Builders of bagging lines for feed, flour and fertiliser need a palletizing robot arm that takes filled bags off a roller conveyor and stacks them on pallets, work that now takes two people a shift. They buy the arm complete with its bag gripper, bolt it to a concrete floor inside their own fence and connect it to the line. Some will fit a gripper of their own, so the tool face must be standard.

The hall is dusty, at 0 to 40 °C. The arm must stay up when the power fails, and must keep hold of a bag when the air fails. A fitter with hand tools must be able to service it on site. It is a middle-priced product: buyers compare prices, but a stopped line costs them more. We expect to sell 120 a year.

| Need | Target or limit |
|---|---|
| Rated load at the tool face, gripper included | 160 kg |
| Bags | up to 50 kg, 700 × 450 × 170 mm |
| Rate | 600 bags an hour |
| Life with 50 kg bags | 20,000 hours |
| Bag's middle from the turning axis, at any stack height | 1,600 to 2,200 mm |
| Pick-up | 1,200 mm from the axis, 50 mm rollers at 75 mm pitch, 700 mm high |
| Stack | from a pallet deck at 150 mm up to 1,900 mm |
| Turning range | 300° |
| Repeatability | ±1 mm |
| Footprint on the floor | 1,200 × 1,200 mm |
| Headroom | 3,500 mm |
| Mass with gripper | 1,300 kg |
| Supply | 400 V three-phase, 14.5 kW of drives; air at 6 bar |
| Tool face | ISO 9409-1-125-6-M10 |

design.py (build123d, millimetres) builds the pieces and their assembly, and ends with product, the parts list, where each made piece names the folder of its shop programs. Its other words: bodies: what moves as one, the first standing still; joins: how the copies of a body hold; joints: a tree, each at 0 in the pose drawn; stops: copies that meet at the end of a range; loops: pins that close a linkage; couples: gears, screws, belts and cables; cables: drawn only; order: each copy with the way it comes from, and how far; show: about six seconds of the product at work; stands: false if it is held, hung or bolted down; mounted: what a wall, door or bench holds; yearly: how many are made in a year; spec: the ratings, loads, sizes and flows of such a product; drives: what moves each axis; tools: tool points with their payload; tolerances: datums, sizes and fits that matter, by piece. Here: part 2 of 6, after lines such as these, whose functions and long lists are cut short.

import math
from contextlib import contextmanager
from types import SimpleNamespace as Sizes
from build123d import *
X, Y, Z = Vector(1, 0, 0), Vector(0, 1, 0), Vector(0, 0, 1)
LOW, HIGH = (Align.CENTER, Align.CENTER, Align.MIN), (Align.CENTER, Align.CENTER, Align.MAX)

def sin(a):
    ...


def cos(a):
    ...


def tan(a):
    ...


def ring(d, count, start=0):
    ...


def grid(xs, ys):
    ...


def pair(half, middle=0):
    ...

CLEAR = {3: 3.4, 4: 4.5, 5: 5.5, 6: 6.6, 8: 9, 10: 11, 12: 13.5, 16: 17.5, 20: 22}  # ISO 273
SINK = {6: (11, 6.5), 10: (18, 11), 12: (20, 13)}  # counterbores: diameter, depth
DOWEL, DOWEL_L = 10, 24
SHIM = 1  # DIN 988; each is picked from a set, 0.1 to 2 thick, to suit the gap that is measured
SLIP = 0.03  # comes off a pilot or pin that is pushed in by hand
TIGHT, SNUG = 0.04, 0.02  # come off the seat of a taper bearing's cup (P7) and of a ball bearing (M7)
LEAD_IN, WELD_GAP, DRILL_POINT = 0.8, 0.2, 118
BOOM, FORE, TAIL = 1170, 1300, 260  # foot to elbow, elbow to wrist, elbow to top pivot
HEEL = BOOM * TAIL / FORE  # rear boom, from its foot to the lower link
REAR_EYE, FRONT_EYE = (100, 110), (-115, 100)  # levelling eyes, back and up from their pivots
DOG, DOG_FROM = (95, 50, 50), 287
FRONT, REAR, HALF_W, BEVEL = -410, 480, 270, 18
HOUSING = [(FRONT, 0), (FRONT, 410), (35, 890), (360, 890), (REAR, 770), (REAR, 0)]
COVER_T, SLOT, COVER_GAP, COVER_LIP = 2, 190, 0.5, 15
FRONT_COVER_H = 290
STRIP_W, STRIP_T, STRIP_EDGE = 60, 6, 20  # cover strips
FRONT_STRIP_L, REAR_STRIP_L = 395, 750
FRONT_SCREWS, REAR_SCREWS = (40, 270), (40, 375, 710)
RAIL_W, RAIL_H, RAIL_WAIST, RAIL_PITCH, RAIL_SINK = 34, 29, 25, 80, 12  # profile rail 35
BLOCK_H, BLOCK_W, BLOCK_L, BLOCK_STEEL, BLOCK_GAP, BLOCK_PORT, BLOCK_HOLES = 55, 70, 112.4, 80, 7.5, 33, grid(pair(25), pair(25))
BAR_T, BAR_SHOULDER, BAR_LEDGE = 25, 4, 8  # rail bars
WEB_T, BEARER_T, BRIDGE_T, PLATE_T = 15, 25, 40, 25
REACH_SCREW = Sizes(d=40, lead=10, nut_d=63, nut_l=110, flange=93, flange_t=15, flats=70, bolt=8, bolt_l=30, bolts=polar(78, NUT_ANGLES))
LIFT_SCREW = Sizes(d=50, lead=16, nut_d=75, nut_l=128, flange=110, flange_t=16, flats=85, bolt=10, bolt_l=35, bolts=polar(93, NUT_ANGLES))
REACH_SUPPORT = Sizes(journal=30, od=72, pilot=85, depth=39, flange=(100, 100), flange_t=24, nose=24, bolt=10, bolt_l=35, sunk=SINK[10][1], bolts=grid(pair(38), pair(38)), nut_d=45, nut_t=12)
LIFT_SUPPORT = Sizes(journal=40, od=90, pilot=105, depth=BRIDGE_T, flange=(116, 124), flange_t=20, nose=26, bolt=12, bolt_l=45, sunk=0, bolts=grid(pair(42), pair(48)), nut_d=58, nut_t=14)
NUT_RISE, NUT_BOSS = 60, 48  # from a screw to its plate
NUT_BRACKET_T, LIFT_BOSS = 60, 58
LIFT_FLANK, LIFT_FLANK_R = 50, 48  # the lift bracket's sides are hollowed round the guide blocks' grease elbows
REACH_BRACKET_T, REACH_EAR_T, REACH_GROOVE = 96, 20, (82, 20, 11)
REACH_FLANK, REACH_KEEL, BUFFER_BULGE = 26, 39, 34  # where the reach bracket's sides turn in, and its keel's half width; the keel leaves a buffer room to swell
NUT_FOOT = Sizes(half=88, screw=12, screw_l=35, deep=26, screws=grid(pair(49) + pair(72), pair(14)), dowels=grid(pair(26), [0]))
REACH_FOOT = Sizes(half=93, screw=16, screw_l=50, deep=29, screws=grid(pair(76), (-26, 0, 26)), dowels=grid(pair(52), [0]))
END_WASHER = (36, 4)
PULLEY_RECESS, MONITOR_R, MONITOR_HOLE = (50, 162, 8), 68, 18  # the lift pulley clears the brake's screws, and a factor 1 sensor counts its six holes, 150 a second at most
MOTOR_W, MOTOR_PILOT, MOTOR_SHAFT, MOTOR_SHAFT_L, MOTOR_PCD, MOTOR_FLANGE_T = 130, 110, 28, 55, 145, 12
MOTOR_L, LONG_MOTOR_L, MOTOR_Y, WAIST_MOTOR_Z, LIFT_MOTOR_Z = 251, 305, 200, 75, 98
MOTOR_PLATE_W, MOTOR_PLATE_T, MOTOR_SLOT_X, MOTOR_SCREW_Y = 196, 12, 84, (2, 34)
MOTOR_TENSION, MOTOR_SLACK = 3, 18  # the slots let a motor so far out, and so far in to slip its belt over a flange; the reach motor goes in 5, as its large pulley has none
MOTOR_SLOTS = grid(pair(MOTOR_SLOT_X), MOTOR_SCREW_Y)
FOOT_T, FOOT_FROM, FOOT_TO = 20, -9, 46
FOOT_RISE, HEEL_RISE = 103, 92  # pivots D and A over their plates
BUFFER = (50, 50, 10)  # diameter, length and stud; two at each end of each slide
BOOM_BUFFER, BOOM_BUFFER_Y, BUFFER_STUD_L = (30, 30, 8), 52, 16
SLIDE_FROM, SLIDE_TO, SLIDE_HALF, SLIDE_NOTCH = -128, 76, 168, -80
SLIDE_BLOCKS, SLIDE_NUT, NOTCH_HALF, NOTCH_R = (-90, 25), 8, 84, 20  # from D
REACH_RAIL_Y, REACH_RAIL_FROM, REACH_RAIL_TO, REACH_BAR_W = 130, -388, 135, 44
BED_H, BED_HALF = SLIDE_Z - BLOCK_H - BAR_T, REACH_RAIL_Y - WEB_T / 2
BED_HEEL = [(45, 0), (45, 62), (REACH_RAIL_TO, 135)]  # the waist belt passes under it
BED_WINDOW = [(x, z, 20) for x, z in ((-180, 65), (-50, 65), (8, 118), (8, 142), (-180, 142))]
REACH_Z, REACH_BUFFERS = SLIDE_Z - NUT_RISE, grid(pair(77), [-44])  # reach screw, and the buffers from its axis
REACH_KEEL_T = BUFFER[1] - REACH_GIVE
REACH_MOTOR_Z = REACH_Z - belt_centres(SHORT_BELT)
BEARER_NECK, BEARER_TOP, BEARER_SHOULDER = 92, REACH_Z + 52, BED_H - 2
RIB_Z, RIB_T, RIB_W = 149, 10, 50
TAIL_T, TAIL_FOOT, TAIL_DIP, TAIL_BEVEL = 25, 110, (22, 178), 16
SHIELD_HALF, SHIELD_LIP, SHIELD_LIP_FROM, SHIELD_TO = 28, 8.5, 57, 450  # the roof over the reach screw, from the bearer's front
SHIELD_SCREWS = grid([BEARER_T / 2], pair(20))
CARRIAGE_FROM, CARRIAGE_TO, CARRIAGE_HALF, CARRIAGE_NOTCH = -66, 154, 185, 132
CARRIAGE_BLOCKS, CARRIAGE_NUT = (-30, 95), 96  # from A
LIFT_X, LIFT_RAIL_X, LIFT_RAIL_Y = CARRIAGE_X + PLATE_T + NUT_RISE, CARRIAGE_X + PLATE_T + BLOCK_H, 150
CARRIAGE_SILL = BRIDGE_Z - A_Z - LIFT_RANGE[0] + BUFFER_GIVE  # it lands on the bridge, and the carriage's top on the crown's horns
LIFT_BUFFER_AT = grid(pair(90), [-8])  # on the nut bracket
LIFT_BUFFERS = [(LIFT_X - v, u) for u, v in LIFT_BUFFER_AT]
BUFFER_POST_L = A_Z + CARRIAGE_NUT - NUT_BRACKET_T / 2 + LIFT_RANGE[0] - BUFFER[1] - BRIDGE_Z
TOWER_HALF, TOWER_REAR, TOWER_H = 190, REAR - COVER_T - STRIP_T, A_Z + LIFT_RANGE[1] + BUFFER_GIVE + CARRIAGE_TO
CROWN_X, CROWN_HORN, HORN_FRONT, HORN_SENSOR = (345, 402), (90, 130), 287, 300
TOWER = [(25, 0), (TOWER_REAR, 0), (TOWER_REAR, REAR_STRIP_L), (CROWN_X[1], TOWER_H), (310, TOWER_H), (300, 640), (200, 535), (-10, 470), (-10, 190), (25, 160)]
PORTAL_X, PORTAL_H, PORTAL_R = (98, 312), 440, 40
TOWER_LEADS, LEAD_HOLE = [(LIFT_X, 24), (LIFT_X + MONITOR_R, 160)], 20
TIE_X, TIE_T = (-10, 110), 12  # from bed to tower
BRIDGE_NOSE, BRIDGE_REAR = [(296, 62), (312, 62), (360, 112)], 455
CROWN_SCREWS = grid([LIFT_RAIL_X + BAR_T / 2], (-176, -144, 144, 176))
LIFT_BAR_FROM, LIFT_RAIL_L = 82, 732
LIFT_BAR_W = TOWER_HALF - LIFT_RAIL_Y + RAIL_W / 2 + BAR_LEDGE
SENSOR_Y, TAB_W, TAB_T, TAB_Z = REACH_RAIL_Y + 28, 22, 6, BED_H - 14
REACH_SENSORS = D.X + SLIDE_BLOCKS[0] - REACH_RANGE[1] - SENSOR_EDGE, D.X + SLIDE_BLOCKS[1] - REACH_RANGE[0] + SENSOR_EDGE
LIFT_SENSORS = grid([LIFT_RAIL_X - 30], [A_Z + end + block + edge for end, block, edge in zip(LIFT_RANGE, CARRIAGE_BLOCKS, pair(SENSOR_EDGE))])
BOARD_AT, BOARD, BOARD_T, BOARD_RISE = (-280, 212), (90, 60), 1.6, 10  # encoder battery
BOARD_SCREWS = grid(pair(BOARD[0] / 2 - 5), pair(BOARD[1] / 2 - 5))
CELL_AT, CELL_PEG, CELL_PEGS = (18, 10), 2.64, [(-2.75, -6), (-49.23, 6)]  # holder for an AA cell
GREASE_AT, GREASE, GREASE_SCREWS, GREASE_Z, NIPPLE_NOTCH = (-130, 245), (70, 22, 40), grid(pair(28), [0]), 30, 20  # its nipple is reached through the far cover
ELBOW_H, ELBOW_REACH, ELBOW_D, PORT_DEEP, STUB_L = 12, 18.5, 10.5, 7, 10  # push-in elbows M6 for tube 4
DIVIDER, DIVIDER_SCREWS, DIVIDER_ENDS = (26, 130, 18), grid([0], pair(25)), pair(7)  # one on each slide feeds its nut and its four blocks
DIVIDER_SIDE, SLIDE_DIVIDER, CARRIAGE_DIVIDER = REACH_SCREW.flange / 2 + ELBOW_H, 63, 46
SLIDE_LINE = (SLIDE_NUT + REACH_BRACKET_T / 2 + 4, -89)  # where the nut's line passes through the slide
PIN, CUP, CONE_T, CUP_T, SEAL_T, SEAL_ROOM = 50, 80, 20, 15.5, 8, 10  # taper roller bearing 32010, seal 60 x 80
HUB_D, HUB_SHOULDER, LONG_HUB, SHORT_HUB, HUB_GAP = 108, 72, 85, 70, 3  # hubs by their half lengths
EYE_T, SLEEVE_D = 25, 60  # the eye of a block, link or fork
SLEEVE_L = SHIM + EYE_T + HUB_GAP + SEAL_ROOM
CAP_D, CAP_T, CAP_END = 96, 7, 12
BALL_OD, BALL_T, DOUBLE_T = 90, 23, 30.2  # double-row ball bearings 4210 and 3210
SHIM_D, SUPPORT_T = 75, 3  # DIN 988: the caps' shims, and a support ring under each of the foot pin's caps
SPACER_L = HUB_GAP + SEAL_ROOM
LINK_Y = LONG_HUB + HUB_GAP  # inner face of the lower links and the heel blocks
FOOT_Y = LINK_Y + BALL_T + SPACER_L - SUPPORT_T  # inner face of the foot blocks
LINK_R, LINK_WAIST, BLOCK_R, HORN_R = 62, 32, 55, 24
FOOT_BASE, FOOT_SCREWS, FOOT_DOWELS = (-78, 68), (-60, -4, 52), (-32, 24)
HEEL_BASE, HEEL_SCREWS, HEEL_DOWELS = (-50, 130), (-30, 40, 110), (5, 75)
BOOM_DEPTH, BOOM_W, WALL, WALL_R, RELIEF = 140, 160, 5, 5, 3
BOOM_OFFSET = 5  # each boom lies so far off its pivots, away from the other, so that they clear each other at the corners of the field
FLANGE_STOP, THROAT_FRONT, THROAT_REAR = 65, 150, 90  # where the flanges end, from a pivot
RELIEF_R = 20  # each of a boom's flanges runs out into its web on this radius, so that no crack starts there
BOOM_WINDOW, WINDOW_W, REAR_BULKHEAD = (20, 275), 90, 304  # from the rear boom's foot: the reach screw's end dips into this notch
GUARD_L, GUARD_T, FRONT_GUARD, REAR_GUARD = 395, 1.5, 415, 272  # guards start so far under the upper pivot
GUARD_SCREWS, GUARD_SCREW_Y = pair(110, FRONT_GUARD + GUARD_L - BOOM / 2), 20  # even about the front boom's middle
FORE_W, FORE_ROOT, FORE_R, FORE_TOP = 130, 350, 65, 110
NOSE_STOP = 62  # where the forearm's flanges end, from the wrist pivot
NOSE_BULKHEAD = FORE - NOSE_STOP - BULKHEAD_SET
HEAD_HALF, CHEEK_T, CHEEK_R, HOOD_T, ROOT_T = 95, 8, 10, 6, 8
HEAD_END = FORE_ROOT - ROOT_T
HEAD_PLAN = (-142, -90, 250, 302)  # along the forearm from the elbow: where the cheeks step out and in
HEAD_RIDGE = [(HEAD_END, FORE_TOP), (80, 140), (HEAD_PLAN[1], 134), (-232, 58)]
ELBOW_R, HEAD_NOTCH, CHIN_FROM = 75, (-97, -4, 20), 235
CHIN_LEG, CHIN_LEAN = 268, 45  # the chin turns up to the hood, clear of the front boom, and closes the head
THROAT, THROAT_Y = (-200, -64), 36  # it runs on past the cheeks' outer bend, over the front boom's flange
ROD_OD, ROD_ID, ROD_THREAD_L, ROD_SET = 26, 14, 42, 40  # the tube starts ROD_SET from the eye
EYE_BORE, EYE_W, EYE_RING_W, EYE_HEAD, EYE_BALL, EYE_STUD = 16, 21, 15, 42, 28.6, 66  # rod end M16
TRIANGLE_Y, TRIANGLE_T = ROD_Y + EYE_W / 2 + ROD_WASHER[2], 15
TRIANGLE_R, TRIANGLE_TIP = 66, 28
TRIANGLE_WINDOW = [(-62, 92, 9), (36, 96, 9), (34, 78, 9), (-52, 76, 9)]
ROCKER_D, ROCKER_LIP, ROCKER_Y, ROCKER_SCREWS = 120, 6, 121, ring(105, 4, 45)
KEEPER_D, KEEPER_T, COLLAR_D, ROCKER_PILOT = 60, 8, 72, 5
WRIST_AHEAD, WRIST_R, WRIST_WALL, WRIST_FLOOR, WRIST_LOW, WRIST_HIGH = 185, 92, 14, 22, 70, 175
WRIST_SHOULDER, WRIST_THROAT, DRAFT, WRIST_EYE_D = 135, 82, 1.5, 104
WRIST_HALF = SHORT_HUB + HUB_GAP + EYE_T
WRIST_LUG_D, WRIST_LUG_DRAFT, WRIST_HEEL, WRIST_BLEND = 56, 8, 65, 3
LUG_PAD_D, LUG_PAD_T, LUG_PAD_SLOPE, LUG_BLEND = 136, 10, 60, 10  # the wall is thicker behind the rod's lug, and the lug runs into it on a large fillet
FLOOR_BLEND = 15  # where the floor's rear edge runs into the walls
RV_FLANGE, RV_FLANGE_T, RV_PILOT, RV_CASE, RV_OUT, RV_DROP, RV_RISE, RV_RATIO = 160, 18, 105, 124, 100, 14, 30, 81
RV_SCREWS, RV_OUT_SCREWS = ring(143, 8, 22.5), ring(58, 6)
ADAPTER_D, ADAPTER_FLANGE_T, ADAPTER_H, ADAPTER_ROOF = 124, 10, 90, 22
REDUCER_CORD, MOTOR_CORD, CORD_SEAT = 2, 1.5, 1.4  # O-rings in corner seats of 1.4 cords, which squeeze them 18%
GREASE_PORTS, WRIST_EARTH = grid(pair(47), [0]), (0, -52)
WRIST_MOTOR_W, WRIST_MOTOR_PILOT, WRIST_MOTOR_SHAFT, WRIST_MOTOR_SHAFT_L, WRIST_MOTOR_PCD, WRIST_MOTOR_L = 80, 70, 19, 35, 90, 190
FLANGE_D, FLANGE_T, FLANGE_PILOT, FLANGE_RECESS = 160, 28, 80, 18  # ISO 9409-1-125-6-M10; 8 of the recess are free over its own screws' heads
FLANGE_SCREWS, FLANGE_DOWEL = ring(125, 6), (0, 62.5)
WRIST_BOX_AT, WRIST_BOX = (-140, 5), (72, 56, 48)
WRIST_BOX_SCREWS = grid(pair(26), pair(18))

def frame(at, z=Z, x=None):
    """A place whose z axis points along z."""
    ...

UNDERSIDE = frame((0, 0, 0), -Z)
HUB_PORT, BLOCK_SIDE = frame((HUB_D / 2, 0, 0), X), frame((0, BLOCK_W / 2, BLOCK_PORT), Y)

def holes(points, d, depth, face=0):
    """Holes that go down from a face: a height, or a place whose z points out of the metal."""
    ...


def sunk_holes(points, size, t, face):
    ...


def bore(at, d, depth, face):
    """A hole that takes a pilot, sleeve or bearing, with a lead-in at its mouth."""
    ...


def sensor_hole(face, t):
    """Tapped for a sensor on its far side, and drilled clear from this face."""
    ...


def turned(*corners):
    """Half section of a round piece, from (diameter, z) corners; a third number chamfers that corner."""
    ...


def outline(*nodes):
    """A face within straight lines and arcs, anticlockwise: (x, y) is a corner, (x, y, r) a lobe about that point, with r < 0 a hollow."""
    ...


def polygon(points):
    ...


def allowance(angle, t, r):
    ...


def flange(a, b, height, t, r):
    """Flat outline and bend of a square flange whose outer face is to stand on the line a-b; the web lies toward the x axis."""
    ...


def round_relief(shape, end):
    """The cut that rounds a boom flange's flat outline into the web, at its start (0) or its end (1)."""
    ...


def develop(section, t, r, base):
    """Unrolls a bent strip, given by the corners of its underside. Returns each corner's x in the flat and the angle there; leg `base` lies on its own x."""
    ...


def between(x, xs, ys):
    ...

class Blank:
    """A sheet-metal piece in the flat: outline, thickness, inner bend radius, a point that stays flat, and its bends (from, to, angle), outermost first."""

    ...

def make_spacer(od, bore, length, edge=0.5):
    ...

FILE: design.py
def make_stop_dog():
    with BuildPart() as dog:
        Box(*DOG, align=LOW)
    return dog.part


def make_bed_web():
    with BuildPart() as web:
        with BuildSketch():
            add(polygon([(REACH_RAIL_FROM, 0), *BED_HEEL, (REACH_RAIL_TO, BED_H), (REACH_RAIL_FROM, BED_H)]))
            add(outline(*BED_WINDOW), mode=Mode.SUBTRACT)
        extrude(amount=WEB_T)
    return web.part


def make_bed_tie():
    """Leads the reach screw's thrust from the bed into the tower; the far one holds a sensor"""
    with BuildPart() as tie:
        with Locations((TIE_X[0], BED_HALF + WEB_T)):
            Box(TIE_X[1] - TIE_X[0], TOWER_HALF - BED_HALF - WEB_T, TIE_T, align=Align.MIN)
        holes([(REACH_SENSORS[1], SENSOR_Y)], 12, TIE_T, TIE_T)
    return tie.part


def make_sensor_tab():
    with BuildPart() as tab:
        extrude(outline((-TAB_W / 2, BED_HALF + WEB_T - SENSOR_Y), (TAB_W / 2, BED_HALF + WEB_T - SENSOR_Y), (0, 0, TAB_W / 2)), amount=TAB_T)
        holes([(0, 0)], 12, TAB_T, TAB_T)
    return tab.part


def rail_holes(length):
    count = int((length - 18) // RAIL_PITCH) + 1
    return [(RAIL_PITCH * (k - (count - 1) / 2), 0) for k in range(count)]


def make_rail_bar(length, width, rail_length):
    """The rail lies on z = 0 along x, against the shoulder on its -y side."""
    edge = -RAIL_W / 2 - BAR_LEDGE
    with BuildPart() as bar:
        with BuildSketch(Plane.YZ):
            add(polygon([(edge, -BAR_T), (edge + width, -BAR_T), (edge + width, 0), (-RAIL_W / 2, 0), (-RAIL_W / 2, BAR_SHOULDER), (edge, BAR_SHOULDER)]))
        extrude(amount=length / 2, both=True)
        holes(rail_holes(rail_length), 8, BAR_T)
    return bar.part


def make_reach_rail_bar():
    return make_rail_bar(REACH_RAIL_TO - REACH_RAIL_FROM, REACH_BAR_W, REACH_RAIL_TO - REACH_RAIL_FROM)


def make_lift_rail_bar():  # both ends are tapped, so that one piece serves left and right
    length = TOWER_H - LIFT_BAR_FROM
    with BuildPart() as bar:
        add(make_rail_bar(length, LIFT_BAR_W, LIFT_RAIL_L))
        for way in (1, -1):
            holes([(y - LIFT_RAIL_Y, 0) for _, y in CROWN_SCREWS[2:]], 12, 24, frame((way * length / 2, 0, -BAR_T / 2), X * way))
    return bar.part


def both_sides(half):
    """A polygon from its half on the +x side."""
    return polygon(half + [(-x, y) for x, y in reversed(half)])


def near_and_far(half):
    """A polygon from its half on the +y side."""
    return polygon(half + [(x, -y) for x, y in reversed(half)])


def reach_motor_screws():
    return [(x, REACH_MOTOR_Z - y) for x, y in MOTOR_SLOTS]


def make_front_bearer():
    """Carries the reach screw's fixed bearing and, on its front, the motor plate"""
    with BuildPart() as bearer:
        with BuildSketch():
            add(both_sides([(BED_HALF, 0), (BED_HALF, BEARER_SHOULDER), (BEARER_NECK, BEARER_SHOULDER), (BEARER_NECK, BEARER_TOP - 32), (BEARER_NECK - 32, BEARER_TOP)]))
            RectangleRounded(MOTOR_W + 8, 2 * (RIB_Z - 1), 6, mode=Mode.SUBTRACT)
        extrude(amount=BEARER_T)
        bore((0, REACH_Z), REACH_SUPPORT.pilot, BEARER_T, BEARER_T)
        holes(REACH_SUPPORT.bolts + REACH_BUFFERS, 10, BEARER_T, Pos(0, REACH_Z, BEARER_T))
        holes(reach_motor_screws(), 10, BEARER_T, BEARER_T)
        holes([(y, -x) for x, y in SHIELD_SCREWS], 5, 9, frame((0, BEARER_TOP, 0), Y))
    return bearer.part


def make_bearer_rib():
    """Lies behind the front bearer, between the motor and the bearing, from web to web"""
    with BuildPart() as rib:
        Box(RIB_W, 2 * BED_HALF, RIB_T, align=(Align.MIN, Align.CENTER, Align.MIN))
    return rib.part


def make_tail_bearer():
    """Ties the bed's ends, holds two buffers and is the steel stop behind them; the rear boom passes over its bevel"""
    dip_half, dip_z = TAIL_DIP
    with BuildPart() as bearer:
        extrude(both_sides([(BED_HALF, TAIL_FOOT), (BED_HALF, BEARER_SHOULDER), (dip_half + BEARER_SHOULDER - dip_z, BEARER_SHOULDER), TAIL_DIP]), amount=TAIL_T, dir=Z)
        with BuildSketch(Plane.YZ):
            add(polygon([(BEARER_SHOULDER, TAIL_T - TAIL_BEVEL), (BEARER_SHOULDER, TAIL_T), (BEARER_SHOULDER - TAIL_BEVEL, TAIL_T)]))
        extrude(amount=BED_HALF, both=True, mode=Mode.SUBTRACT)
        holes(REACH_BUFFERS, BUFFER[2], TAIL_T, Pos(0, REACH_Z, TAIL_T))
    return bearer.part


def make_tower_web():
    """A portal over a motor: its front leg stands over the slewing ring, and is tied to the bed"""
    with BuildPart() as web:
        with BuildSketch():
            add(polygon(TOWER))
            with Locations((sum(PORTAL_X) / 2, 0)):
                RectangleRounded(PORTAL_X[1] - PORTAL_X[0], 2 * PORTAL_H, PORTAL_R, mode=Mode.SUBTRACT)
            with Locations(*TOWER_LEADS):
                Circle(LEAD_HOLE / 2, mode=Mode.SUBTRACT)
        extrude(amount=WEB_T)
        holes(LIFT_SENSORS, 12, WEB_T, WEB_T)
    return web.part


def make_bridge():
    """Carries the lift screw's fixed bearing over its pulley, and the sensor that watches the belt"""
    inner = TOWER_HALF - LIFT_BAR_W - WELD_GAP
    with BuildPart() as bridge:
        extrude(near_and_far([*BRIDGE_NOSE, (LIFT_RAIL_X, inner), (LIFT_RAIL_X + BAR_T, inner), (LIFT_RAIL_X + BAR_T, TOWER_HALF), (BRIDGE_REAR, TOWER_HALF)]), amount=BRIDGE_T, dir=Z)
        bore((LIFT_X, 0), LIFT_SUPPORT.pilot, BRIDGE_T, BRIDGE_T)
        holes(LIFT_SUPPORT.bolts, LIFT_SUPPORT.bolt, 28, Pos(LIFT_X, 0, BRIDGE_T))
        sensor_hole(Pos(LIFT_X + MONITOR_R, 0, BRIDGE_T), BRIDGE_T)
    return bridge.part


def make_buffer_post():
    with BuildPart() as post:
        Cylinder(BUFFER[0] / 2, BUFFER_POST_L, align=LOW)
        holes([(0, 0)], BUFFER[2], BUFFER_STUD_L + 3, BUFFER_POST_L)
    return post.part


def make_crown():
    """Ties the tower's tops. The lift's buffers hang in line with its screws, and its horns are the steel stop behind them"""
    (front, rear), (inner, outer), end = CROWN_X, CROWN_HORN, TOWER_HALF + 10
    with BuildPart() as crown:
        extrude(near_and_far([(front, inner), (HORN_FRONT, inner), (HORN_FRONT, outer), (front - 25, outer), (front, end), (rear, end)]), amount=BEARER_T, dir=Z)
        holes(CROWN_SCREWS, CLEAR[12], BEARER_T, BEARER_T)
        holes(LIFT_BUFFERS, BUFFER[2], BEARER_T, BEARER_T)
        holes(grid(pair(BOOM_BUFFER_Y), [0]), BOOM_BUFFER[2], BUFFER_STUD_L + 2, frame((front, 0, BEARER_T / 2), -X))
        sensor_hole(frame((HORN_SENSOR, -outer, BEARER_T / 2), -Y), outer - inner)
    return crown.part


def make_foot(motor_z):
    with BuildPart() as foot:
        with Locations((0, (FOOT_FROM + FOOT_TO) / 2, 0)):
            Box(FOOT_T, FOOT_TO - FOOT_FROM, motor_z - MOTOR_PLATE_T, align=LOW)
        holes(grid([0], MOTOR_SCREW_Y), 10, 20, motor_z - MOTOR_PLATE_T)
    return foot.part


def make_motor_foot():
    return make_foot(WAIST_MOTOR_Z)


def make_lift_motor_foot():
    return make_foot(LIFT_MOTOR_Z)


def make_motor_plate():
    """Its slots slacken and tension the belt"""
    start, end = MOTOR_SCREW_Y[0] - MOTOR_TENSION, MOTOR_SCREW_Y[1] + MOTOR_SLACK
    with BuildPart() as plate:
        with BuildSketch():
            RectangleRounded(MOTOR_PLATE_W, MOTOR_W, 6)
            with Locations(*grid(pair(MOTOR_SLOT_X), [(start + end) / 2])):
                SlotCenterToCenter(end - start, CLEAR[10], rotation=90, mode=Mode.SUBTRACT)
        extrude(amount=MOTOR_PLATE_T)
        bore((0, 0), MOTOR_PILOT, MOTOR_PLATE_T, MOTOR_PLATE_T)
        holes(ring(MOTOR_PCD, 4, 45), 8, MOTOR_PLATE_T, MOTOR_PLATE_T)
    return plate.part


def make_end_washer():
    """Screwed to the end of a shaft that points down, it holds up the pulley or the brake's hub"""
    with BuildPart() as washer:
        Cylinder(END_WASHER[0] / 2, END_WASHER[1], align=LOW)
        Hole(CLEAR[8] / 2)
    return washer.part


def make_cover_strip(length, heights):
    with BuildPart() as strip:
        Box(STRIP_W, length, STRIP_T, align=(Align.CENTER, Align.MIN, Align.MIN))
        holes(grid(pair(STRIP_EDGE), heights), 6, STRIP_T, STRIP_T)
    return strip.part


def make_front_strip():
    return make_cover_strip(FRONT_STRIP_L, FRONT_SCREWS)


def make_rear_strip():
    return make_cover_strip(REAR_STRIP_L, REAR_SCREWS)


# ================================================================ slides
def nut_bracket_top(foot):
    """The upper corners of a nut bracket, toward its plate."""
    return (foot.half - 4, NUT_RISE - 4, 4), (4 - foot.half, NUT_RISE - 4, 4)


def nut_bracket_holes(screw, foot, t):
    bore((0, 0), screw.nut_d, t, UNDERSIDE)
    holes(screw.bolts, screw.bolt, 2.25 * screw.bolt, UNDERSIDE)
    holes(foot.screws, foot.screw, foot.deep, frame((0, NUT_RISE, t / 2), Y))
    holes(foot.dowels, DOWEL, DOWEL_L / 2 + 1, frame((0, NUT_RISE, t / 2), Y))


def make_nut_bracket():
    """The lift's: the carriage pulls it up against the nut's flange, and its ears meet the buffers."""
    left, right = [(*at, BUFFER[0] / 2) for at in LIFT_BUFFER_AT]
    left_flank, right_flank = [(x, LIFT_FLANK, -LIFT_FLANK_R) for x in pair(NUT_FOOT.half + LIFT_FLANK_R)]
    with BuildPart() as bracket:
        extrude(outline(*nut_bracket_top(NUT_FOOT), left_flank, left, (0, 0, LIFT_BOSS), right, right_flank), amount=NUT_BRACKET_T)
        nut_bracket_holes(LIFT_SCREW, NUT_FOOT, NUT_BRACKET_T)
    return bracket.part


def reach_bracket_levels():
    """Body, keel and ears: the outline of each, and where it starts and ends behind the nut's flange."""
    (x, y), r, half, ears = REACH_BUFFERS[1], BUFFER[0] / 2, REACH_FOOT.half, REACH_BRACKET_T - REACH_EAR_T
    shape = lambda side, *middle: outline(*nut_bracket_top(REACH_FOOT), *[(-u, v, w) for u, v, w in side], *middle, *reversed(side))
    flank = (half - 4, REACH_FLANK, 4)
    return [(shape([flank], (0, 0, NUT_BOSS)), 0, ears - REACH_KEEL_T),
            (shape([flank, (x, y, -BUFFER_BULGE), (REACH_KEEL, y - r + 4, 4)]), ears - REACH_KEEL_T, ears),
            (shape([(half + r, 0, -r), (x, y, r)]), ears, REACH_BRACKET_T)]


def make_reach_bracket():
    """Its ears meet the buffers; behind them its face meets the screw's bearing unit, and its keel the tail bearer. The screw's roof passes through its groove."""
    with BuildPart() as bracket:
        for shape, start, end in reach_bracket_levels():
            extrude(shape.moved(Pos(0, 0, start)), amount=end - start)
        with BuildSketch():
            with Locations((0, NUT_RISE)):
                RectangleRounded(REACH_GROOVE[0], 2 * REACH_GROOVE[1], REACH_GROOVE[2])
        extrude(amount=REACH_BRACKET_T, mode=Mode.SUBTRACT)
        nut_bracket_holes(REACH_SCREW, REACH_FOOT, REACH_BRACKET_T)
    return bracket.part

def screw_cover_blank():
    """x runs back from the front bearer's face."""
    edge = SHIELD_HALF + SHIELD_LIP
    ys, angles = develop([(-edge, -SHIELD_LIP), (-SHIELD_HALF, 0), (SHIELD_HALF, 0), (edge, -SHIELD_LIP)], COVER_T, COVER_T, 1)
    tongue = ys[2] - 2
    with BuildSketch() as flat:
        add(near_and_far([(0, tongue), (SHIELD_LIP_FROM, tongue), (SHIELD_LIP_FROM, ys[3]), (SHIELD_TO, ys[3])]))
        with Locations(*SHIELD_SCREWS):
            Circle(CLEAR[5] / 2, mode=Mode.SUBTRACT)
    return Blank(flat.sketch, COVER_T, COVER_T, (SHIELD_TO / 2, 0), [((SHIELD_LIP_FROM, ys[k]), (SHIELD_TO, ys[k]), angles[k]) for k in (1, 2)])


def make_screw_cover():
    """A roof that keeps falling dust off the reach screw."""
    with BuildPart() as cover:
        add(screw_cover_blank().folded())
    return cover.part


def make_slide_plate():
    """Under pivot D, which lies over its origin."""
    with BuildPart() as plate:
        with BuildSketch():
            with Locations(((SLIDE_FROM + SLIDE_TO) / 2, 0)):
                RectangleRounded(SLIDE_TO - SLIDE_FROM, 2 * SLIDE_HALF, 8)
            with Locations((SLIDE_FROM, 0)):
                RectangleRounded(2 * (SLIDE_NOTCH - SLIDE_FROM), 2 * NOTCH_HALF, NOTCH_R, mode=Mode.SUBTRACT)
        extrude(amount=PLATE_T)
        holes(DIVIDER_SCREWS, 5, 11, Pos(SLIDE_DIVIDER, 0, PLATE_T))
        holes([SLIDE_LINE], CLEAR[10], PLATE_T, PLATE_T)
        holes([(x + u, y + v) for x, y in grid(SLIDE_BLOCKS, pair(REACH_RAIL_Y)) for u, v in BLOCK_HOLES], CLEAR[8], PLATE_T, PLATE_T)
        holes([(SLIDE_NUT + v, u) for u, v in REACH_FOOT.screws], CLEAR[REACH_FOOT.screw], PLATE_T, PLATE_T)
        sunk_holes(grid(FOOT_SCREWS, pair(FOOT_Y + EYE_T / 2)), 12, PLATE_T, UNDERSIDE)
        holes(grid(FOOT_DOWELS, pair(FOOT_Y + EYE_T / 2)) + [(SLIDE_NUT + v, u) for u, v in REACH_FOOT.dowels], DOWEL, PLATE_T, PLATE_T)
    return plate.part


def make_carriage_plate():
    """Behind pivot A; x runs up the rails."""
    with BuildPart() as plate:
        with BuildSketch():
            with Locations(((CARRIAGE_FROM + CARRIAGE_TO) / 2, 0)):
                RectangleRounded(CARRIAGE_TO - CARRIAGE_FROM, 2 * CARRIAGE_HALF, 8)
            for end, floor in ((CARRIAGE_TO, CARRIAGE_NOTCH), (CARRIAGE_FROM, CARRIAGE_SILL)):
                with Locations((end, 0)):
                    RectangleRounded(2 * abs(end - floor), 2 * NOTCH_HALF, NOTCH_R, mode=Mode.SUBTRACT)
        extrude(amount=PLATE_T)
        holes(DIVIDER_SCREWS, 5, 11, frame((CARRIAGE_DIVIDER, 0, 0), -Z))
        holes([(x + u, y + v) for x, y in grid(CARRIAGE_BLOCKS, pair(LIFT_RAIL_Y)) for u, v in BLOCK_HOLES], CLEAR[8], PLATE_T, PLATE_T)
        sunk_holes([(CARRIAGE_NUT + v, u) for u, v in NUT_FOOT.screws], NUT_FOOT.screw, PLATE_T, PLATE_T)
        sunk_holes(grid(HEEL_SCREWS, pair(LINK_Y + EYE_T / 2)), 12, PLATE_T, UNDERSIDE)
        holes(grid(HEEL_DOWELS, pair(LINK_Y + EYE_T / 2)) + [(CARRIAGE_NUT + v, u) for u, v in NUT_FOOT.dowels], DOWEL, PLATE_T, PLATE_T)
    return plate.part


def make_shaft_block(shape, rise, screws, dowels):
    """Holds a boom's pin at its origin; stands on the face y = -rise."""
    base = frame((0, -rise, EYE_T / 2), -Y)
    with BuildPart() as block:
        extrude(shape, amount=EYE_T)
        for face in (EYE_T, UNDERSIDE):
            bore((0, 0), SLEEVE_D, EYE_T, face)
        holes(grid(screws, [0]), 12, 24, base)
        holes(grid(dowels, [0]), DOWEL, DOWEL_L / 2 + 1, base)
    return block.part


def make_foot_block():
    return make_shaft_block(outline((FOOT_BASE[0], -FOOT_RISE), (FOOT_BASE[1], -FOOT_RISE), (FOOT_BASE[1], -40), (0, 0, BLOCK_R), (FOOT_BASE[0], -50)), FOOT_RISE, FOOT_SCREWS, FOOT_DOWELS)


def make_horned_block():
    """The near foot block: its horn anchors the rear levelling rod."""
    shape = outline((FOOT_BASE[0], -FOOT_RISE), (FOOT_BASE[1], -FOOT_RISE), (FOOT_BASE[1], 5), (*REAR_EYE, HORN_R), (0, 0, BLOCK_R), (FOOT_BASE[0], -50))
    with BuildPart() as block:
        add(make_shaft_block(shape, FOOT_RISE, FOOT_SCREWS, FOOT_DOWELS))
        holes([REAR_EYE], 16, EYE_T, EYE_T)
    return block.part


def make_heel_block():
    return make_shaft_block(outline((HEEL_BASE[0], -HEEL_RISE), (HEEL_BASE[1], -HEEL_RISE), (HEEL_BASE[1], 30 - HEEL_RISE), (0, 0, BLOCK_R)), HEEL_RISE, HEEL_SCREWS, HEEL_DOWELS)


# ================================================================ main pivots
def make_hub(half):
    """Seats two opposed taper roller bearings and their seals, with a grease nipple between them"""
    d, seat = CUP - TIGHT, half - SEAL_ROOM - CONE_T
    with BuildPart() as hub:
        revolve(turned((d, -half, 1), (HUB_D, -half, 1), (HUB_D, half, 1), (d, half, 1), (d, seat), (HUB_SHOULDER, seat), (HUB_SHOULDER, -seat), (d, -seat)), Axis.Z)
        holes([(0, 0)], 6, PORT_DEEP, HUB_PORT)
        holes([(0, 0)], 5, HUB_D / 2, HUB_PORT)
    return hub.part


def make_boom_hub():
    return make_hub(LONG_HUB)


def make_forearm_hub():
    return make_hub(SHORT_HUB)


def make_fork_boss():
    return make_spacer(HUB_D, SLEEVE_D, EYE_T, LEAD_IN)


def make_pivot_cap():
    """Its sleeve carries the pin in the eye and runs in the seal. A shim on the pin's end sets the bearing, and one under the head centres the link in its fork."""
    sink, depth = SINK[12]
    with BuildPart() as cap:
        revolve(turned((PIN, -SLEEVE_L, 0.5), (SLEEVE_D - SLIP, -SLEEVE_L, 1), (SLEEVE_D - SLIP, 0), (CAP_D, 0, 0.5), (CAP_D, CAP_T, 2), (sink, CAP_T, 0.5),
                       (sink, CAP_T - depth), (CLEAR[12], CAP_T - depth), (CLEAR[12], -CAP_END), (PIN, -CAP_END)), Axis.Z)
    return cap.part


def make_pin(length):
    with BuildPart() as pin:
        revolve(turned((0, 0), (PIN - SLIP, 0, 1.5), (PIN - SLIP, length, 1.5), (0, length)), Axis.Z)
        holes([(0, 0)], 12, 27, length)
        holes([(0, 0)], 12, 27, UNDERSIDE)
    return pin.part


def make_heel_pin():
    return make_pin(2 * (LINK_Y + EYE_T - CAP_END))


def make_foot_pin():
    return make_pin(2 * (FOOT_Y + EYE_T + SUPPORT_T - CAP_END))


def make_elbow_pin():
    return make_pin(LINK_Y + EYE_T - CAP_END + ROCKER_Y + DOUBLE_T - SHIM)


def make_forearm_pin():
    return make_pin(2 * (WRIST_HALF - CAP_END))


def make_seal_sleeve():
    return make_spacer(SLEEVE_D - SLIP, PIN, SPACER_L)


def make_elbow_sleeve():
    length = ROCKER_Y - LONG_HUB + SEAL_ROOM
    with BuildPart() as sleeve:
        revolve(turned((PIN, 0, 0.5), (SLEEVE_D - SLIP, 0, 1), (SLEEVE_D - SLIP, SLEEVE_L), (COLLAR_D, SLEEVE_L, 0.5), (COLLAR_D, length, 0.5), (PIN, length, 0.5)), Axis.Z)
    return sleeve.part


def make_lower_link():
    """Turns on a ball bearing at D, its origin, and holds the pin at B"""
    waist = 400
    with BuildPart() as link:
        extrude(outline((0, 0, LINK_R), (TAIL / 2 + 8, -LINK_WAIST - waist / 4, -waist / 4), (TAIL, 0, BLOCK_R), (TAIL / 2 + 8, LINK_WAIST + waist / 4, -waist / 4)), amount=EYE_T)
        holes([(0, 0)], BALL_OD - 10, EYE_T, EYE_T)
        bore((0, 0), BALL_OD - SNUG, BALL_T, EYE_T)
        bore((TAIL, 0), SLEEVE_D, EYE_T, UNDERSIDE)
    return link.part


# ================================================================ booms and forearm: bent halves, welded along the middle
def boom_blank(length, stops, pivots, offset, window=None):
    """x runs from the foot to the upper pivot; stops: how far under it the front and the rear flange end."""
    half, core = BOOM_DEPTH / 2, BOOM_DEPTH / 2 - WALL - WALL_R - RELIEF
    flanges = [flange((FLANGE_STOP - RELIEF_R, side * half), (length - stop + RELIEF_R, side * half), BOOM_W / 2, WALL, WALL_R) for side, stop in zip((-1, 1), stops)]
    with BuildSketch() as flat:
        Rectangle(length, 2 * core, align=(Align.MIN, Align.CENTER))
        with Locations((0, 0), (length, 0)):
            Circle(half)
        for side, stop, (shape, _) in zip((-1, 1), stops, flanges):
            add(polygon(shape))
            if stop > FLANGE_STOP:  # the fork's cheek, past a relief
                add(polygon([(length - stop, 0), (length, 0), (length, side * half), (length - stop, side * half)]))
            for end in (0, 1):
                add(round_relief(shape, end), mode=Mode.SUBTRACT)
        if window:
            with Locations((sum(window) / 2, flanges[0][0][-1].Y)):
                RectangleRounded(window[1] - window[0], WINDOW_W, 20, mode=Mode.SUBTRACT)
        with Locations(*grid(pivots, [-offset])):
            Circle(HUB_D / 2 + WELD_GAP, mode=Mode.SUBTRACT)
    return Blank(flat.sketch, WALL, WALL_R, (length / 2, 0), [bend for _, bend in flanges])


def front_boom_blank():
    return boom_blank(BOOM, (FLANGE_STOP, FLANGE_STOP), (0, BOOM), -BOOM_OFFSET)


def rear_boom_blank(side):
    blank = boom_blank(HEEL + BOOM, (THROAT_FRONT, THROAT_REAR), (0, HEEL, HEEL + BOOM), BOOM_OFFSET, BOOM_WINDOW)
    return blank if side < 0 else blank.mirrored()


def make_boom_half(blank, guard):
    with BuildPart() as half:
        add(blank.folded())
        for side in (-1, 1):
            holes(grid([guard + x for x in GUARD_SCREWS], [0]), 5, WALL, frame((0, side * BOOM_DEPTH / 2, BOOM_W / 2 - GUARD_SCREW_Y), Y * side))
    return half.part


def make_front_boom_half():
    return make_boom_half(front_boom_blank(), BOOM - FRONT_GUARD - GUARD_L)


def make_rear_boom_near():
    return make_boom_half(rear_boom_blank(-1), HEEL + BOOM - REAR_GUARD - GUARD_L)


def make_rear_boom_far():
    return make_boom_half(rear_boom_blank(1), HEEL + BOOM - REAR_GUARD - GUARD_L)


def make_bulkhead(depth, width):
    """For a box of these outer sizes."""
    with BuildPart() as bulkhead:
        with BuildSketch() as shape:
            Rectangle(depth - 2 * WALL, width - 2 * WALL)
            chamfer(shape.vertices(), 8)
        extrude(amount=WALL)
    return bulkhead.part


def make_boom_bulkhead():
    return make_bulkhead(BOOM_DEPTH, BOOM_W)


def guard_blank():
    half, r = BOOM_DEPTH / 2 + GUARD_T, WALL + WALL_R
    height = BOOM_W / 2 + GUARD_T - COVER_GAP
    flanges = [flange((0, side * half), (GUARD_L, side * half), height, GUARD_T, r) for side in (-1, 1)]
    edge = flanges[1][0][-1].Y
    with BuildSketch() as flat:
        Rectangle(GUARD_L, 2 * edge, align=(Align.MIN, Align.CENTER))
        with Locations(*grid(GUARD_SCREWS, pair(edge - GUARD_SCREW_Y + COVER_GAP))):
            Circle(CLEAR[6] / 2, mode=Mode.SUBTRACT)
    return Blank(flat.sketch, GUARD_T, r, (GUARD_L / 2, 0), [bend for _, bend in flanges])


def make_boom_guard():
    """Half of the blue sleeve round a boom."""
    with BuildPart() as guard:
        add(guard_blank().folded())
    return guard.part


def forearm_blank(side):
    """x runs from the elbow to the wrist."""
    end, inset = FORE - NOSE_STOP, WALL + WALL_R + RELIEF
    top = lambda x: between(x, (FORE_ROOT, FORE), (FORE_TOP, FORE_R))
    flanges = [flange((FORE_ROOT, -FORE_R), (end, -FORE_R), FORE_W / 2, WALL, WALL_R), flange((FORE_ROOT + 1, top(FORE_ROOT + 1)), (end, top(end)), FORE_W / 2, WALL, WALL_R)]
    with BuildSketch() as flat:
        add(polygon([(FORE_ROOT, inset - FORE_R), (FORE, inset - FORE_R), (FORE, FORE_R - inset), (FORE_ROOT, FORE_TOP - inset)]))
        for shape, _ in flanges:
            add(polygon(shape))
        with Locations((FORE, 0)):
            Circle(FORE_R)
            Circle(HUB_D / 2 + WELD_GAP, mode=Mode.SUBTRACT)
    blank = Blank(flat.sketch, WALL, WALL_R, (FORE / 2, 0), [bend for _, bend in flanges])
    return blank if side < 0 else blank.mirrored()


def make_forearm_near():
    with BuildPart() as half:
        add(forearm_blank(-1).folded())
    return half.part


def make_forearm_far():
    with BuildPart() as half:
        add(forearm_blank(1).folded())
    return half.part


def nose_depth():
    return math.floor(FORE_R + between(NOSE_BULKHEAD, (FORE_ROOT, FORE), (FORE_TOP, FORE_R)))


def make_forearm_bulkhead():
    """Keeps the box square where the wrist's hub twists it"""
    return make_bulkhead(nose_depth(), FORE_W)


def cheek_blank(side):
    """Wide over the front boom's head, narrow at the forearm's root and in the rear boom's fork."""
    step, tip = HEAD_HALF - FORE_W / 2, -TAIL - FORE_R
    stations = (tip, *HEAD_PLAN, HEAD_END)
    xs, angles = develop(list(zip(stations, (step, step, 0, 0, step, step))), CHEEK_T, CHEEK_R, 2)
    tail = xs[0] + FORE_R
    with BuildSketch() as flat:
        add(outline((tail, 0, FORE_R), (*HEAD_NOTCH[:2], -HEAD_NOTCH[2]), (0, 0, ELBOW_R), (CHIN_FROM, -FORE_R), (xs[-1], -FORE_R), (xs[-1], FORE_TOP), HEAD_RIDGE[1], (xs[2] + 6, HEAD_RIDGE[2][1])))
        with Locations((0, 0), (tail, 0)):
            Circle(HUB_D / 2 + WELD_GAP, mode=Mode.SUBTRACT)
    blank = Blank(flat.sketch, CHEEK_T, CHEEK_R, (120, 0), [((xs[k], -FORE_R - 10), (xs[k], 145), angles[k]) for k in (1, 2, 4, 3)])
    return blank if side < 0 else blank.mirrored()


def make_cheek_near():
    with BuildPart() as cheek:
        add(cheek_blank(-1).folded())
    return cheek.part


def make_cheek_far():
    with BuildPart() as cheek:
        add(cheek_blank(1).folded())
    return cheek.part


def head_plan(start, end):
    """Half widths between the cheeks, along the forearm."""
    narrow, wide = FORE_W / 2 - CHEEK_T, HEAD_HALF - CHEEK_T
    steps = [(HEAD_PLAN[0] + 5, narrow), (HEAD_PLAN[1] + 6, wide), (HEAD_PLAN[2] - 6, wide), (HEAD_PLAN[3] - 5, narrow)]
    inner = [(x, w) for x, w in steps if start < x < end]
    return [(start, inner[0][1]), *inner, (end, inner[-1][1])]


def hood_section():
    """The hood's outer face, from the tail to the root, seen upside down."""
    return [(x, 2 - y) for x, y in reversed(HEAD_RIDGE)]


def hood_blank():
    section = hood_section()
    xs, angles = develop(section, HOOD_T, CHEEK_R, 2)
    half = [(between(x, [p[0] for p in section], xs), w) for x, w in head_plan(section[0][0], HEAD_END)]
    return Blank(near_and_far(half), HOOD_T, CHEEK_R, (200, 0), [((xs[k], -HEAD_HALF), (xs[k], HEAD_HALF), angles[k]) for k in (1, 2)])


def make_hood():
    with BuildPart() as hood:
        add(hood_blank().folded())
    return hood.part


def chin_blank():
    xs, angles = develop([(CHIN_FROM - CHIN_LEG * cos(CHIN_LEAN), CHIN_LEG * sin(CHIN_LEAN)), (CHIN_FROM, 0), (HEAD_END, 0)], HOOD_T, CHEEK_R, 1)
    return Blank(near_and_far(head_plan(xs[0], HEAD_END)), HOOD_T, CHEEK_R, (HEAD_PLAN[3], 0), [((xs[1], -HEAD_HALF), (xs[1], HEAD_HALF), angles[1])])


def make_chin():
    with BuildPart() as chin:
        add(chin_blank().folded())
    return chin.part


def make_throat_plate():
    """Closes the head's box where the cheeks step in toward the top pivot"""
    half = head_plan(*THROAT)
    with BuildPart() as plate:
        extrude(near_and_far(half), amount=HOOD_T, dir=Z)
    return plate.part


def make_root_plate():
    with BuildPart() as plate:
        with BuildSketch():
            with Locations(((FORE_TOP - FORE_R) / 2, 0)):
                RectangleRounded(FORE_TOP + FORE_R, FORE_W, 4)
                Circle(30, mode=Mode.SUBTRACT)
        extrude(amount=ROOT_T)
    return plate.part


# ================================================================ levelling
def make_elbow_plate():
    with BuildPart() as plate:
        with BuildSketch():
            add(outline((0, 0, TRIANGLE_R), (*REAR_EYE, TRIANGLE_TIP), (*FRONT_EYE, TRIANGLE_TIP)))
            add(outline(*reversed(TRIANGLE_WINDOW)), mode=Mode.SUBTRACT)
        extrude(amount=TRIANGLE_T)
        holes([REAR_EYE, FRONT_EYE], EYE_BORE + 0.1, TRIANGLE_T, TRIANGLE_T)
        holes(ROCKER_SCREWS, CLEAR[8], TRIANGLE_T, TRIANGLE_T)
        bore((0, 0), BALL_OD, ROCKER_PILOT, UNDERSIDE)
    return plate.part


def make_elbow_hub():
    top = TRIANGLE_Y - ROCKER_Y
    with BuildPart() as hub:
        revolve(turned((BALL_OD - 10, -ROCKER_LIP, 0.5), (ROCKER_D, -ROCKER_LIP, 1), (ROCKER_D, top, 0.5), (BALL_OD - SNUG, top, LEAD_IN), (BALL_OD - SNUG, 0), (BALL_OD - 10, 0)), Axis.Z)
        holes(ROCKER_SCREWS, 8, 17, top)
    return hub.part


def make_bearing_ring():  # keeps the bearing in, and pilots the elbow plate on its hub
    return make_spacer(BALL_OD - 0.08, BALL_OD - 10, TRIANGLE_Y - ROCKER_Y - DOUBLE_T + ROCKER_PILOT - 0.1)


def make_keeper():
    return make_spacer(KEEPER_D, CLEAR[12], KEEPER_T)


def make_rod(centres):
    """Tapped M16 below and M16 x 1.5 above: one turn sets its length by 0.5, which levels the flange."""
    length = centres - 2 * ROD_SET
    with BuildPart() as rod:
        Cylinder(ROD_OD / 2, length, align=LOW)
        Hole(ROD_ID / 2)
        holes([(0, 0)], 16, ROD_THREAD_L, length)
        holes([(0, 0)], 16, ROD_THREAD_L, UNDERSIDE)
    return rod.part


def make_rear_rod():
    return make_rod(BOOM)


def make_front_rod():
    return make_rod(FORE)


# ================================================================ wrist
def wrist_outside(stock=0):
    """The bracket's outer body about pivot F, parted at y = 0, with stock on the faces that are machined."""
    nose, sole, ramp = -WRIST_AHEAD - WRIST_R - 10, -WRIST_LOW - WRIST_R * tan(DRAFT) - stock, 12 - WRIST_THROAT - WRIST_LOW  # the ramp rises at 45 degrees
    side = outline((0, 0, WRIST_HEEL), (-WRIST_SHOULDER + 30, WRIST_HIGH - 30, 30), (nose, WRIST_HIGH), (nose, sole), (ramp + sole + 2 * WRIST_LOW, sole), (ramp + 2 * WRIST_LOW - WRIST_HEEL, -WRIST_HEEL))
    with BuildPart() as body:
        extrude(Plane.XZ * side, amount=WRIST_R + 1, both=True, taper=DRAFT)
        with BuildSketch(Plane.XY.offset(-2 * WRIST_LOW)):
            SlotCenterPoint((0, 0), (-WRIST_AHEAD, 0), 2 * WRIST_R)
        extrude(amount=WRIST_HIGH + 3 * WRIST_LOW, mode=Mode.INTERSECT)
        for way in (1, -1):
            with BuildSketch(Plane.XZ.offset(way * (WRIST_R - 1))):
                Circle(WRIST_EYE_D / 2 + 2)
                if way > 0:  # the pad under the distributor
                    with Locations(WRIST_BOX_AT):
                        RectangleRounded(WRIST_BOX[0] + 6, WRIST_BOX[1] + 6, 8)
            extrude(amount=WRIST_HALF - WRIST_R + 1 + stock, dir=-Y * way, taper=WRIST_LUG_DRAFT)
        with BuildSketch(Plane.XZ.offset(WRIST_R - 1)):
            with Locations(FRONT_EYE):
                Circle(WRIST_LUG_D / 2)
        extrude(amount=FOOT_Y + EYE_T - WRIST_R + 1 + stock, taper=WRIST_LUG_DRAFT)
        cheeks = [f for f in body.faces().filter_by(Plane.XZ) if abs(abs(f.center().Y) - WRIST_R) < 0.01]
        *bosses, lug = ShapeList(w for f in cheeks for w in f.inner_wires()).sort_by(Axis.Z)
        fillet([e for w in bosses for e in w.edges()], WRIST_BLEND)
        fillet(lug.edges(), LUG_BLEND)
    return body.part


def wrist_room(past=20, stock=0):
    """What the core leaves free: open to the top and the rear, and through the floor."""
    inner, floor = WRIST_R - WRIST_WALL, WRIST_FLOOR - WRIST_LOW
    with BuildPart() as room:
        with BuildSketch(Plane.XY.offset(floor)):
            add(outline((-WRIST_AHEAD, 0, inner), (WRIST_LOW + past, -inner), (WRIST_LOW + past, inner)))
        extrude(amount=WRIST_HIGH + past - floor)
        fillet(room.edges().group_by(Axis.Z)[0].sort_by(Axis.X)[:-1], 5)
        with BuildSketch(Plane.XY.offset(-WRIST_LOW - past)) as throat:
            with Locations((-WRIST_THROAT, 0)):
                Rectangle(WRIST_THROAT + WRIST_LOW + past, 2 * inner, align=(Align.MIN, Align.CENTER))
            fillet(throat.vertices().group_by(Axis.X)[0], FLOOR_BLEND)
        extrude(amount=WRIST_LOW + past)
        with Locations((-WRIST_AHEAD, 0, -WRIST_LOW - past)):
            Cylinder(ADAPTER_D / 2 - stock, WRIST_LOW + past, align=LOW)
        for way in (1, -1):
            with BuildSketch(Plane.XZ.offset(way * (inner + 1))):
                Circle(WRIST_EYE_D / 2)
            extrude(amount=inner + 1 - SHORT_HUB - HUB_GAP, dir=Y * way, taper=30, mode=Mode.SUBTRACT)
        with BuildSketch(Plane.XZ.offset(inner + 1)):
            with Locations(FRONT_EYE):
                Circle(LUG_PAD_D / 2)
        extrude(amount=LUG_PAD_T + 1, dir=Y, taper=LUG_PAD_SLOPE, mode=Mode.SUBTRACT)
        fillet([e for f in room.faces().filter_by(Plane.XZ) for w in f.inner_wires() for e in w.edges()], WRIST_BLEND)
    return room.part


def make_wrist_bracket():
    with BuildPart() as bracket:
        add(wrist_outside())
        add(wrist_room(), mode=Mode.SUBTRACT)
        split(bisect_by=Plane.XY.offset(-WRIST_LOW))
        for side in (-1, 1):
            bore((0, 0), SLEEVE_D, WRIST_HALF, frame((0, side * WRIST_HALF, 0), Y * side))
        bore((0, 0), ADAPTER_D, WRIST_FLOOR, frame((-WRIST_AHEAD, 0, -WRIST_LOW), -Z))
        holes([FRONT_EYE], 16, 32, frame((0, -FOOT_Y - EYE_T, 0), -Y))
        holes(WRIST_BOX_SCREWS, 5, 11, frame((WRIST_BOX_AT[0], -WRIST_HALF, WRIST_BOX_AT[1]), -Y))
        holes(RV_SCREWS, 8, WRIST_FLOOR + 2, frame((-WRIST_AHEAD, 0, -WRIST_LOW), -Z))
    return bracket.part


def make_motor_adapter():
    """Joins motor and reducer and closes the grease room"""
    wall = ADAPTER_H - ADAPTER_ROOF
    with BuildPart() as adapter:
        revolve(turned((RV_PILOT, 0, CORD_SEAT * REDUCER_CORD), (RV_FLANGE, 0, 0.5), (RV_FLANGE, ADAPTER_FLANGE_T, 0.5), (ADAPTER_D - 0.06, ADAPTER_FLANGE_T), (ADAPTER_D - 0.06, ADAPTER_H, 1.5),
                       (WRIST_MOTOR_PILOT, ADAPTER_H, CORD_SEAT * MOTOR_CORD), (WRIST_MOTOR_PILOT, wall), (RV_PILOT, wall)), Axis.Z)
        holes(RV_SCREWS, CLEAR[8], ADAPTER_FLANGE_T, ADAPTER_FLANGE_T)
        holes(ring(WRIST_MOTOR_PCD, 4, 45), 6, 15, ADAPTER_H)
        holes([*GREASE_PORTS, WRIST_EARTH], 6, 10, ADAPTER_H)
        holes(GREASE_PORTS, 4, ADAPTER_ROOF, ADAPTER_H)
    return adapter.part


def make_tool_flange():
    with BuildPart() as flange_:
        revolve(turned((FLANGE_PILOT, 0, LEAD_IN), (FLANGE_D, 0, 1), (FLANGE_D, FLANGE_T, 1), (30, FLANGE_T, 0.5), (30, FLANGE_RECESS), (FLANGE_PILOT, FLANGE_RECESS)), Axis.Z)
        holes(RV_OUT_SCREWS, CLEAR[10], FLANGE_T - FLANGE_RECESS, FLANGE_T)
        holes(FLANGE_SCREWS, 10, FLANGE_T, FLANGE_T)
        holes([FLANGE_DOWEL], DOWEL, FLANGE_T, FLANGE_T)
    return flange_.part


# ================================================================ housing
def side_cover_blank(side):
    """A tray with a bevel along each edge but the lowest; x and y are the housing's length and height."""
    t = r = COVER_T
    corners = [Vector(p) for p in HOUSING]
    ways = [(q - p).normalized() for p, q in zip(corners, corners[1:])]
    mitres = [0, *(tan(u.get_angle(v) / 2) for u, v in zip(ways, ways[1:])), 0]
    xs, _ = develop([(-2 * BEVEL, 0), (-BEVEL, 0), (0, BEVEL), (0, HALF_W - SLOT)], t, r, 0)
    zone, set_back = allowance(45, t, r) / 2, (r + t) * tan(22.5)
    # across each edge: distance out in the flat, and how far the inner face has then come out toward the outline
    steps = [(xs[1] - zone, -BEVEL - set_back), (xs[1] + zone, -BEVEL - set_back), (xs[2] - zone, -t - r * (1 - cos(45))), (xs[3], -t - r * (1 - cos(45)))]
    points, bends, screws = [], [], []
    for k, way in enumerate(ways):
        out = Z.cross(way)
        start = lambda flat, inner: corners[k] + out * flat + way * (COVER_GAP - inner * mitres[k]) * bool(mitres[k])
        end = lambda flat, inner: corners[k + 1] + out * flat - way * (COVER_GAP - inner * mitres[k + 1]) * bool(mitres[k + 1])
        points += [start(*s) for s in steps] + [end(*s) for s in reversed(steps)]
        bends += [(start(xs[2], steps[2][1]), end(xs[2], steps[2][1]), 45), (start(xs[1], steps[0][1]), end(xs[1], steps[0][1]), 45)]
        heights = {0: FRONT_SCREWS, len(ways) - 1: REAR_SCREWS}.get(k, ())
        screws += [Vector(corners[k].X, z) + out * (xs[3] - STRIP_EDGE) for z in heights]
    with BuildSketch() as flat:
        add(polygon(points))
        with Locations(*screws):
            Circle(4, mode=Mode.SUBTRACT)
        if side > 0:  # a notch for the grease gun
            with Locations((GREASE_AT[0], 0)):
                Rectangle(NIPPLE_NOTCH, 2 * GREASE_Z + NIPPLE_NOTCH, mode=Mode.SUBTRACT)
    blank = Blank(flat.sketch, t, r, (0, 300), bends[::2] + bends[1::2])
    return blank if side > 0 else blank.mirrored()


def make_side_cover_near():
    with BuildPart() as cover:
        add(side_cover_blank(-1).folded())
    return cover.part


def make_side_cover_far():
    with BuildPart() as cover:
        add(side_cover_blank(1).folded())
    return cover.part

def rear_cover_blank():
    """x runs up the housing's back."""
    section = [(z, REAR - x) for x, z in HOUSING[:2:-1]]
    xs, angles = develop(section + [(section[-1][0], section[-1][1] + COVER_LIP)], COVER_T, COVER_T, 0)
    half = SLOT - COVER_GAP
    with BuildSketch() as flat:
        Rectangle(xs[-1], 2 * half, align=(Align.MIN, Align.CENTER))
        with Locations(*grid(REAR_SCREWS, pair(SLOT - STRIP_EDGE))):
            Circle(4, mode=Mode.SUBTRACT)
    return Blank(flat.sketch, COVER_T, COVER_T, (300, 0), [((xs[k], -half), (xs[k], half), angles[k]) for k in (2, 1)])


def make_rear_cover():
    with BuildPart() as cover:
        add(rear_cover_blank().folded())
    return cover.part


def make_front_cover():
    with BuildPart() as cover:
        Box(2 * (SLOT - COVER_GAP), FRONT_COVER_H, COVER_T, align=(Align.CENTER, Align.MIN, Align.MIN))
        holes(grid(pair(SLOT - STRIP_EDGE), FRONT_SCREWS), 8, COVER_T, COVER_T)
    return cover.part


def make_battery_board():  # keeps the encoders' turn count without mains
    with BuildPart() as board:
        with BuildSketch():
            Rectangle(*BOARD)
        extrude(amount=BOARD_T)
        holes(BOARD_SCREWS, 3.2, BOARD_T, BOARD_T)
        holes(CELL_PEGS, CELL_PEG, BOARD_T, Pos(*CELL_AT, BOARD_T))
    return board.part
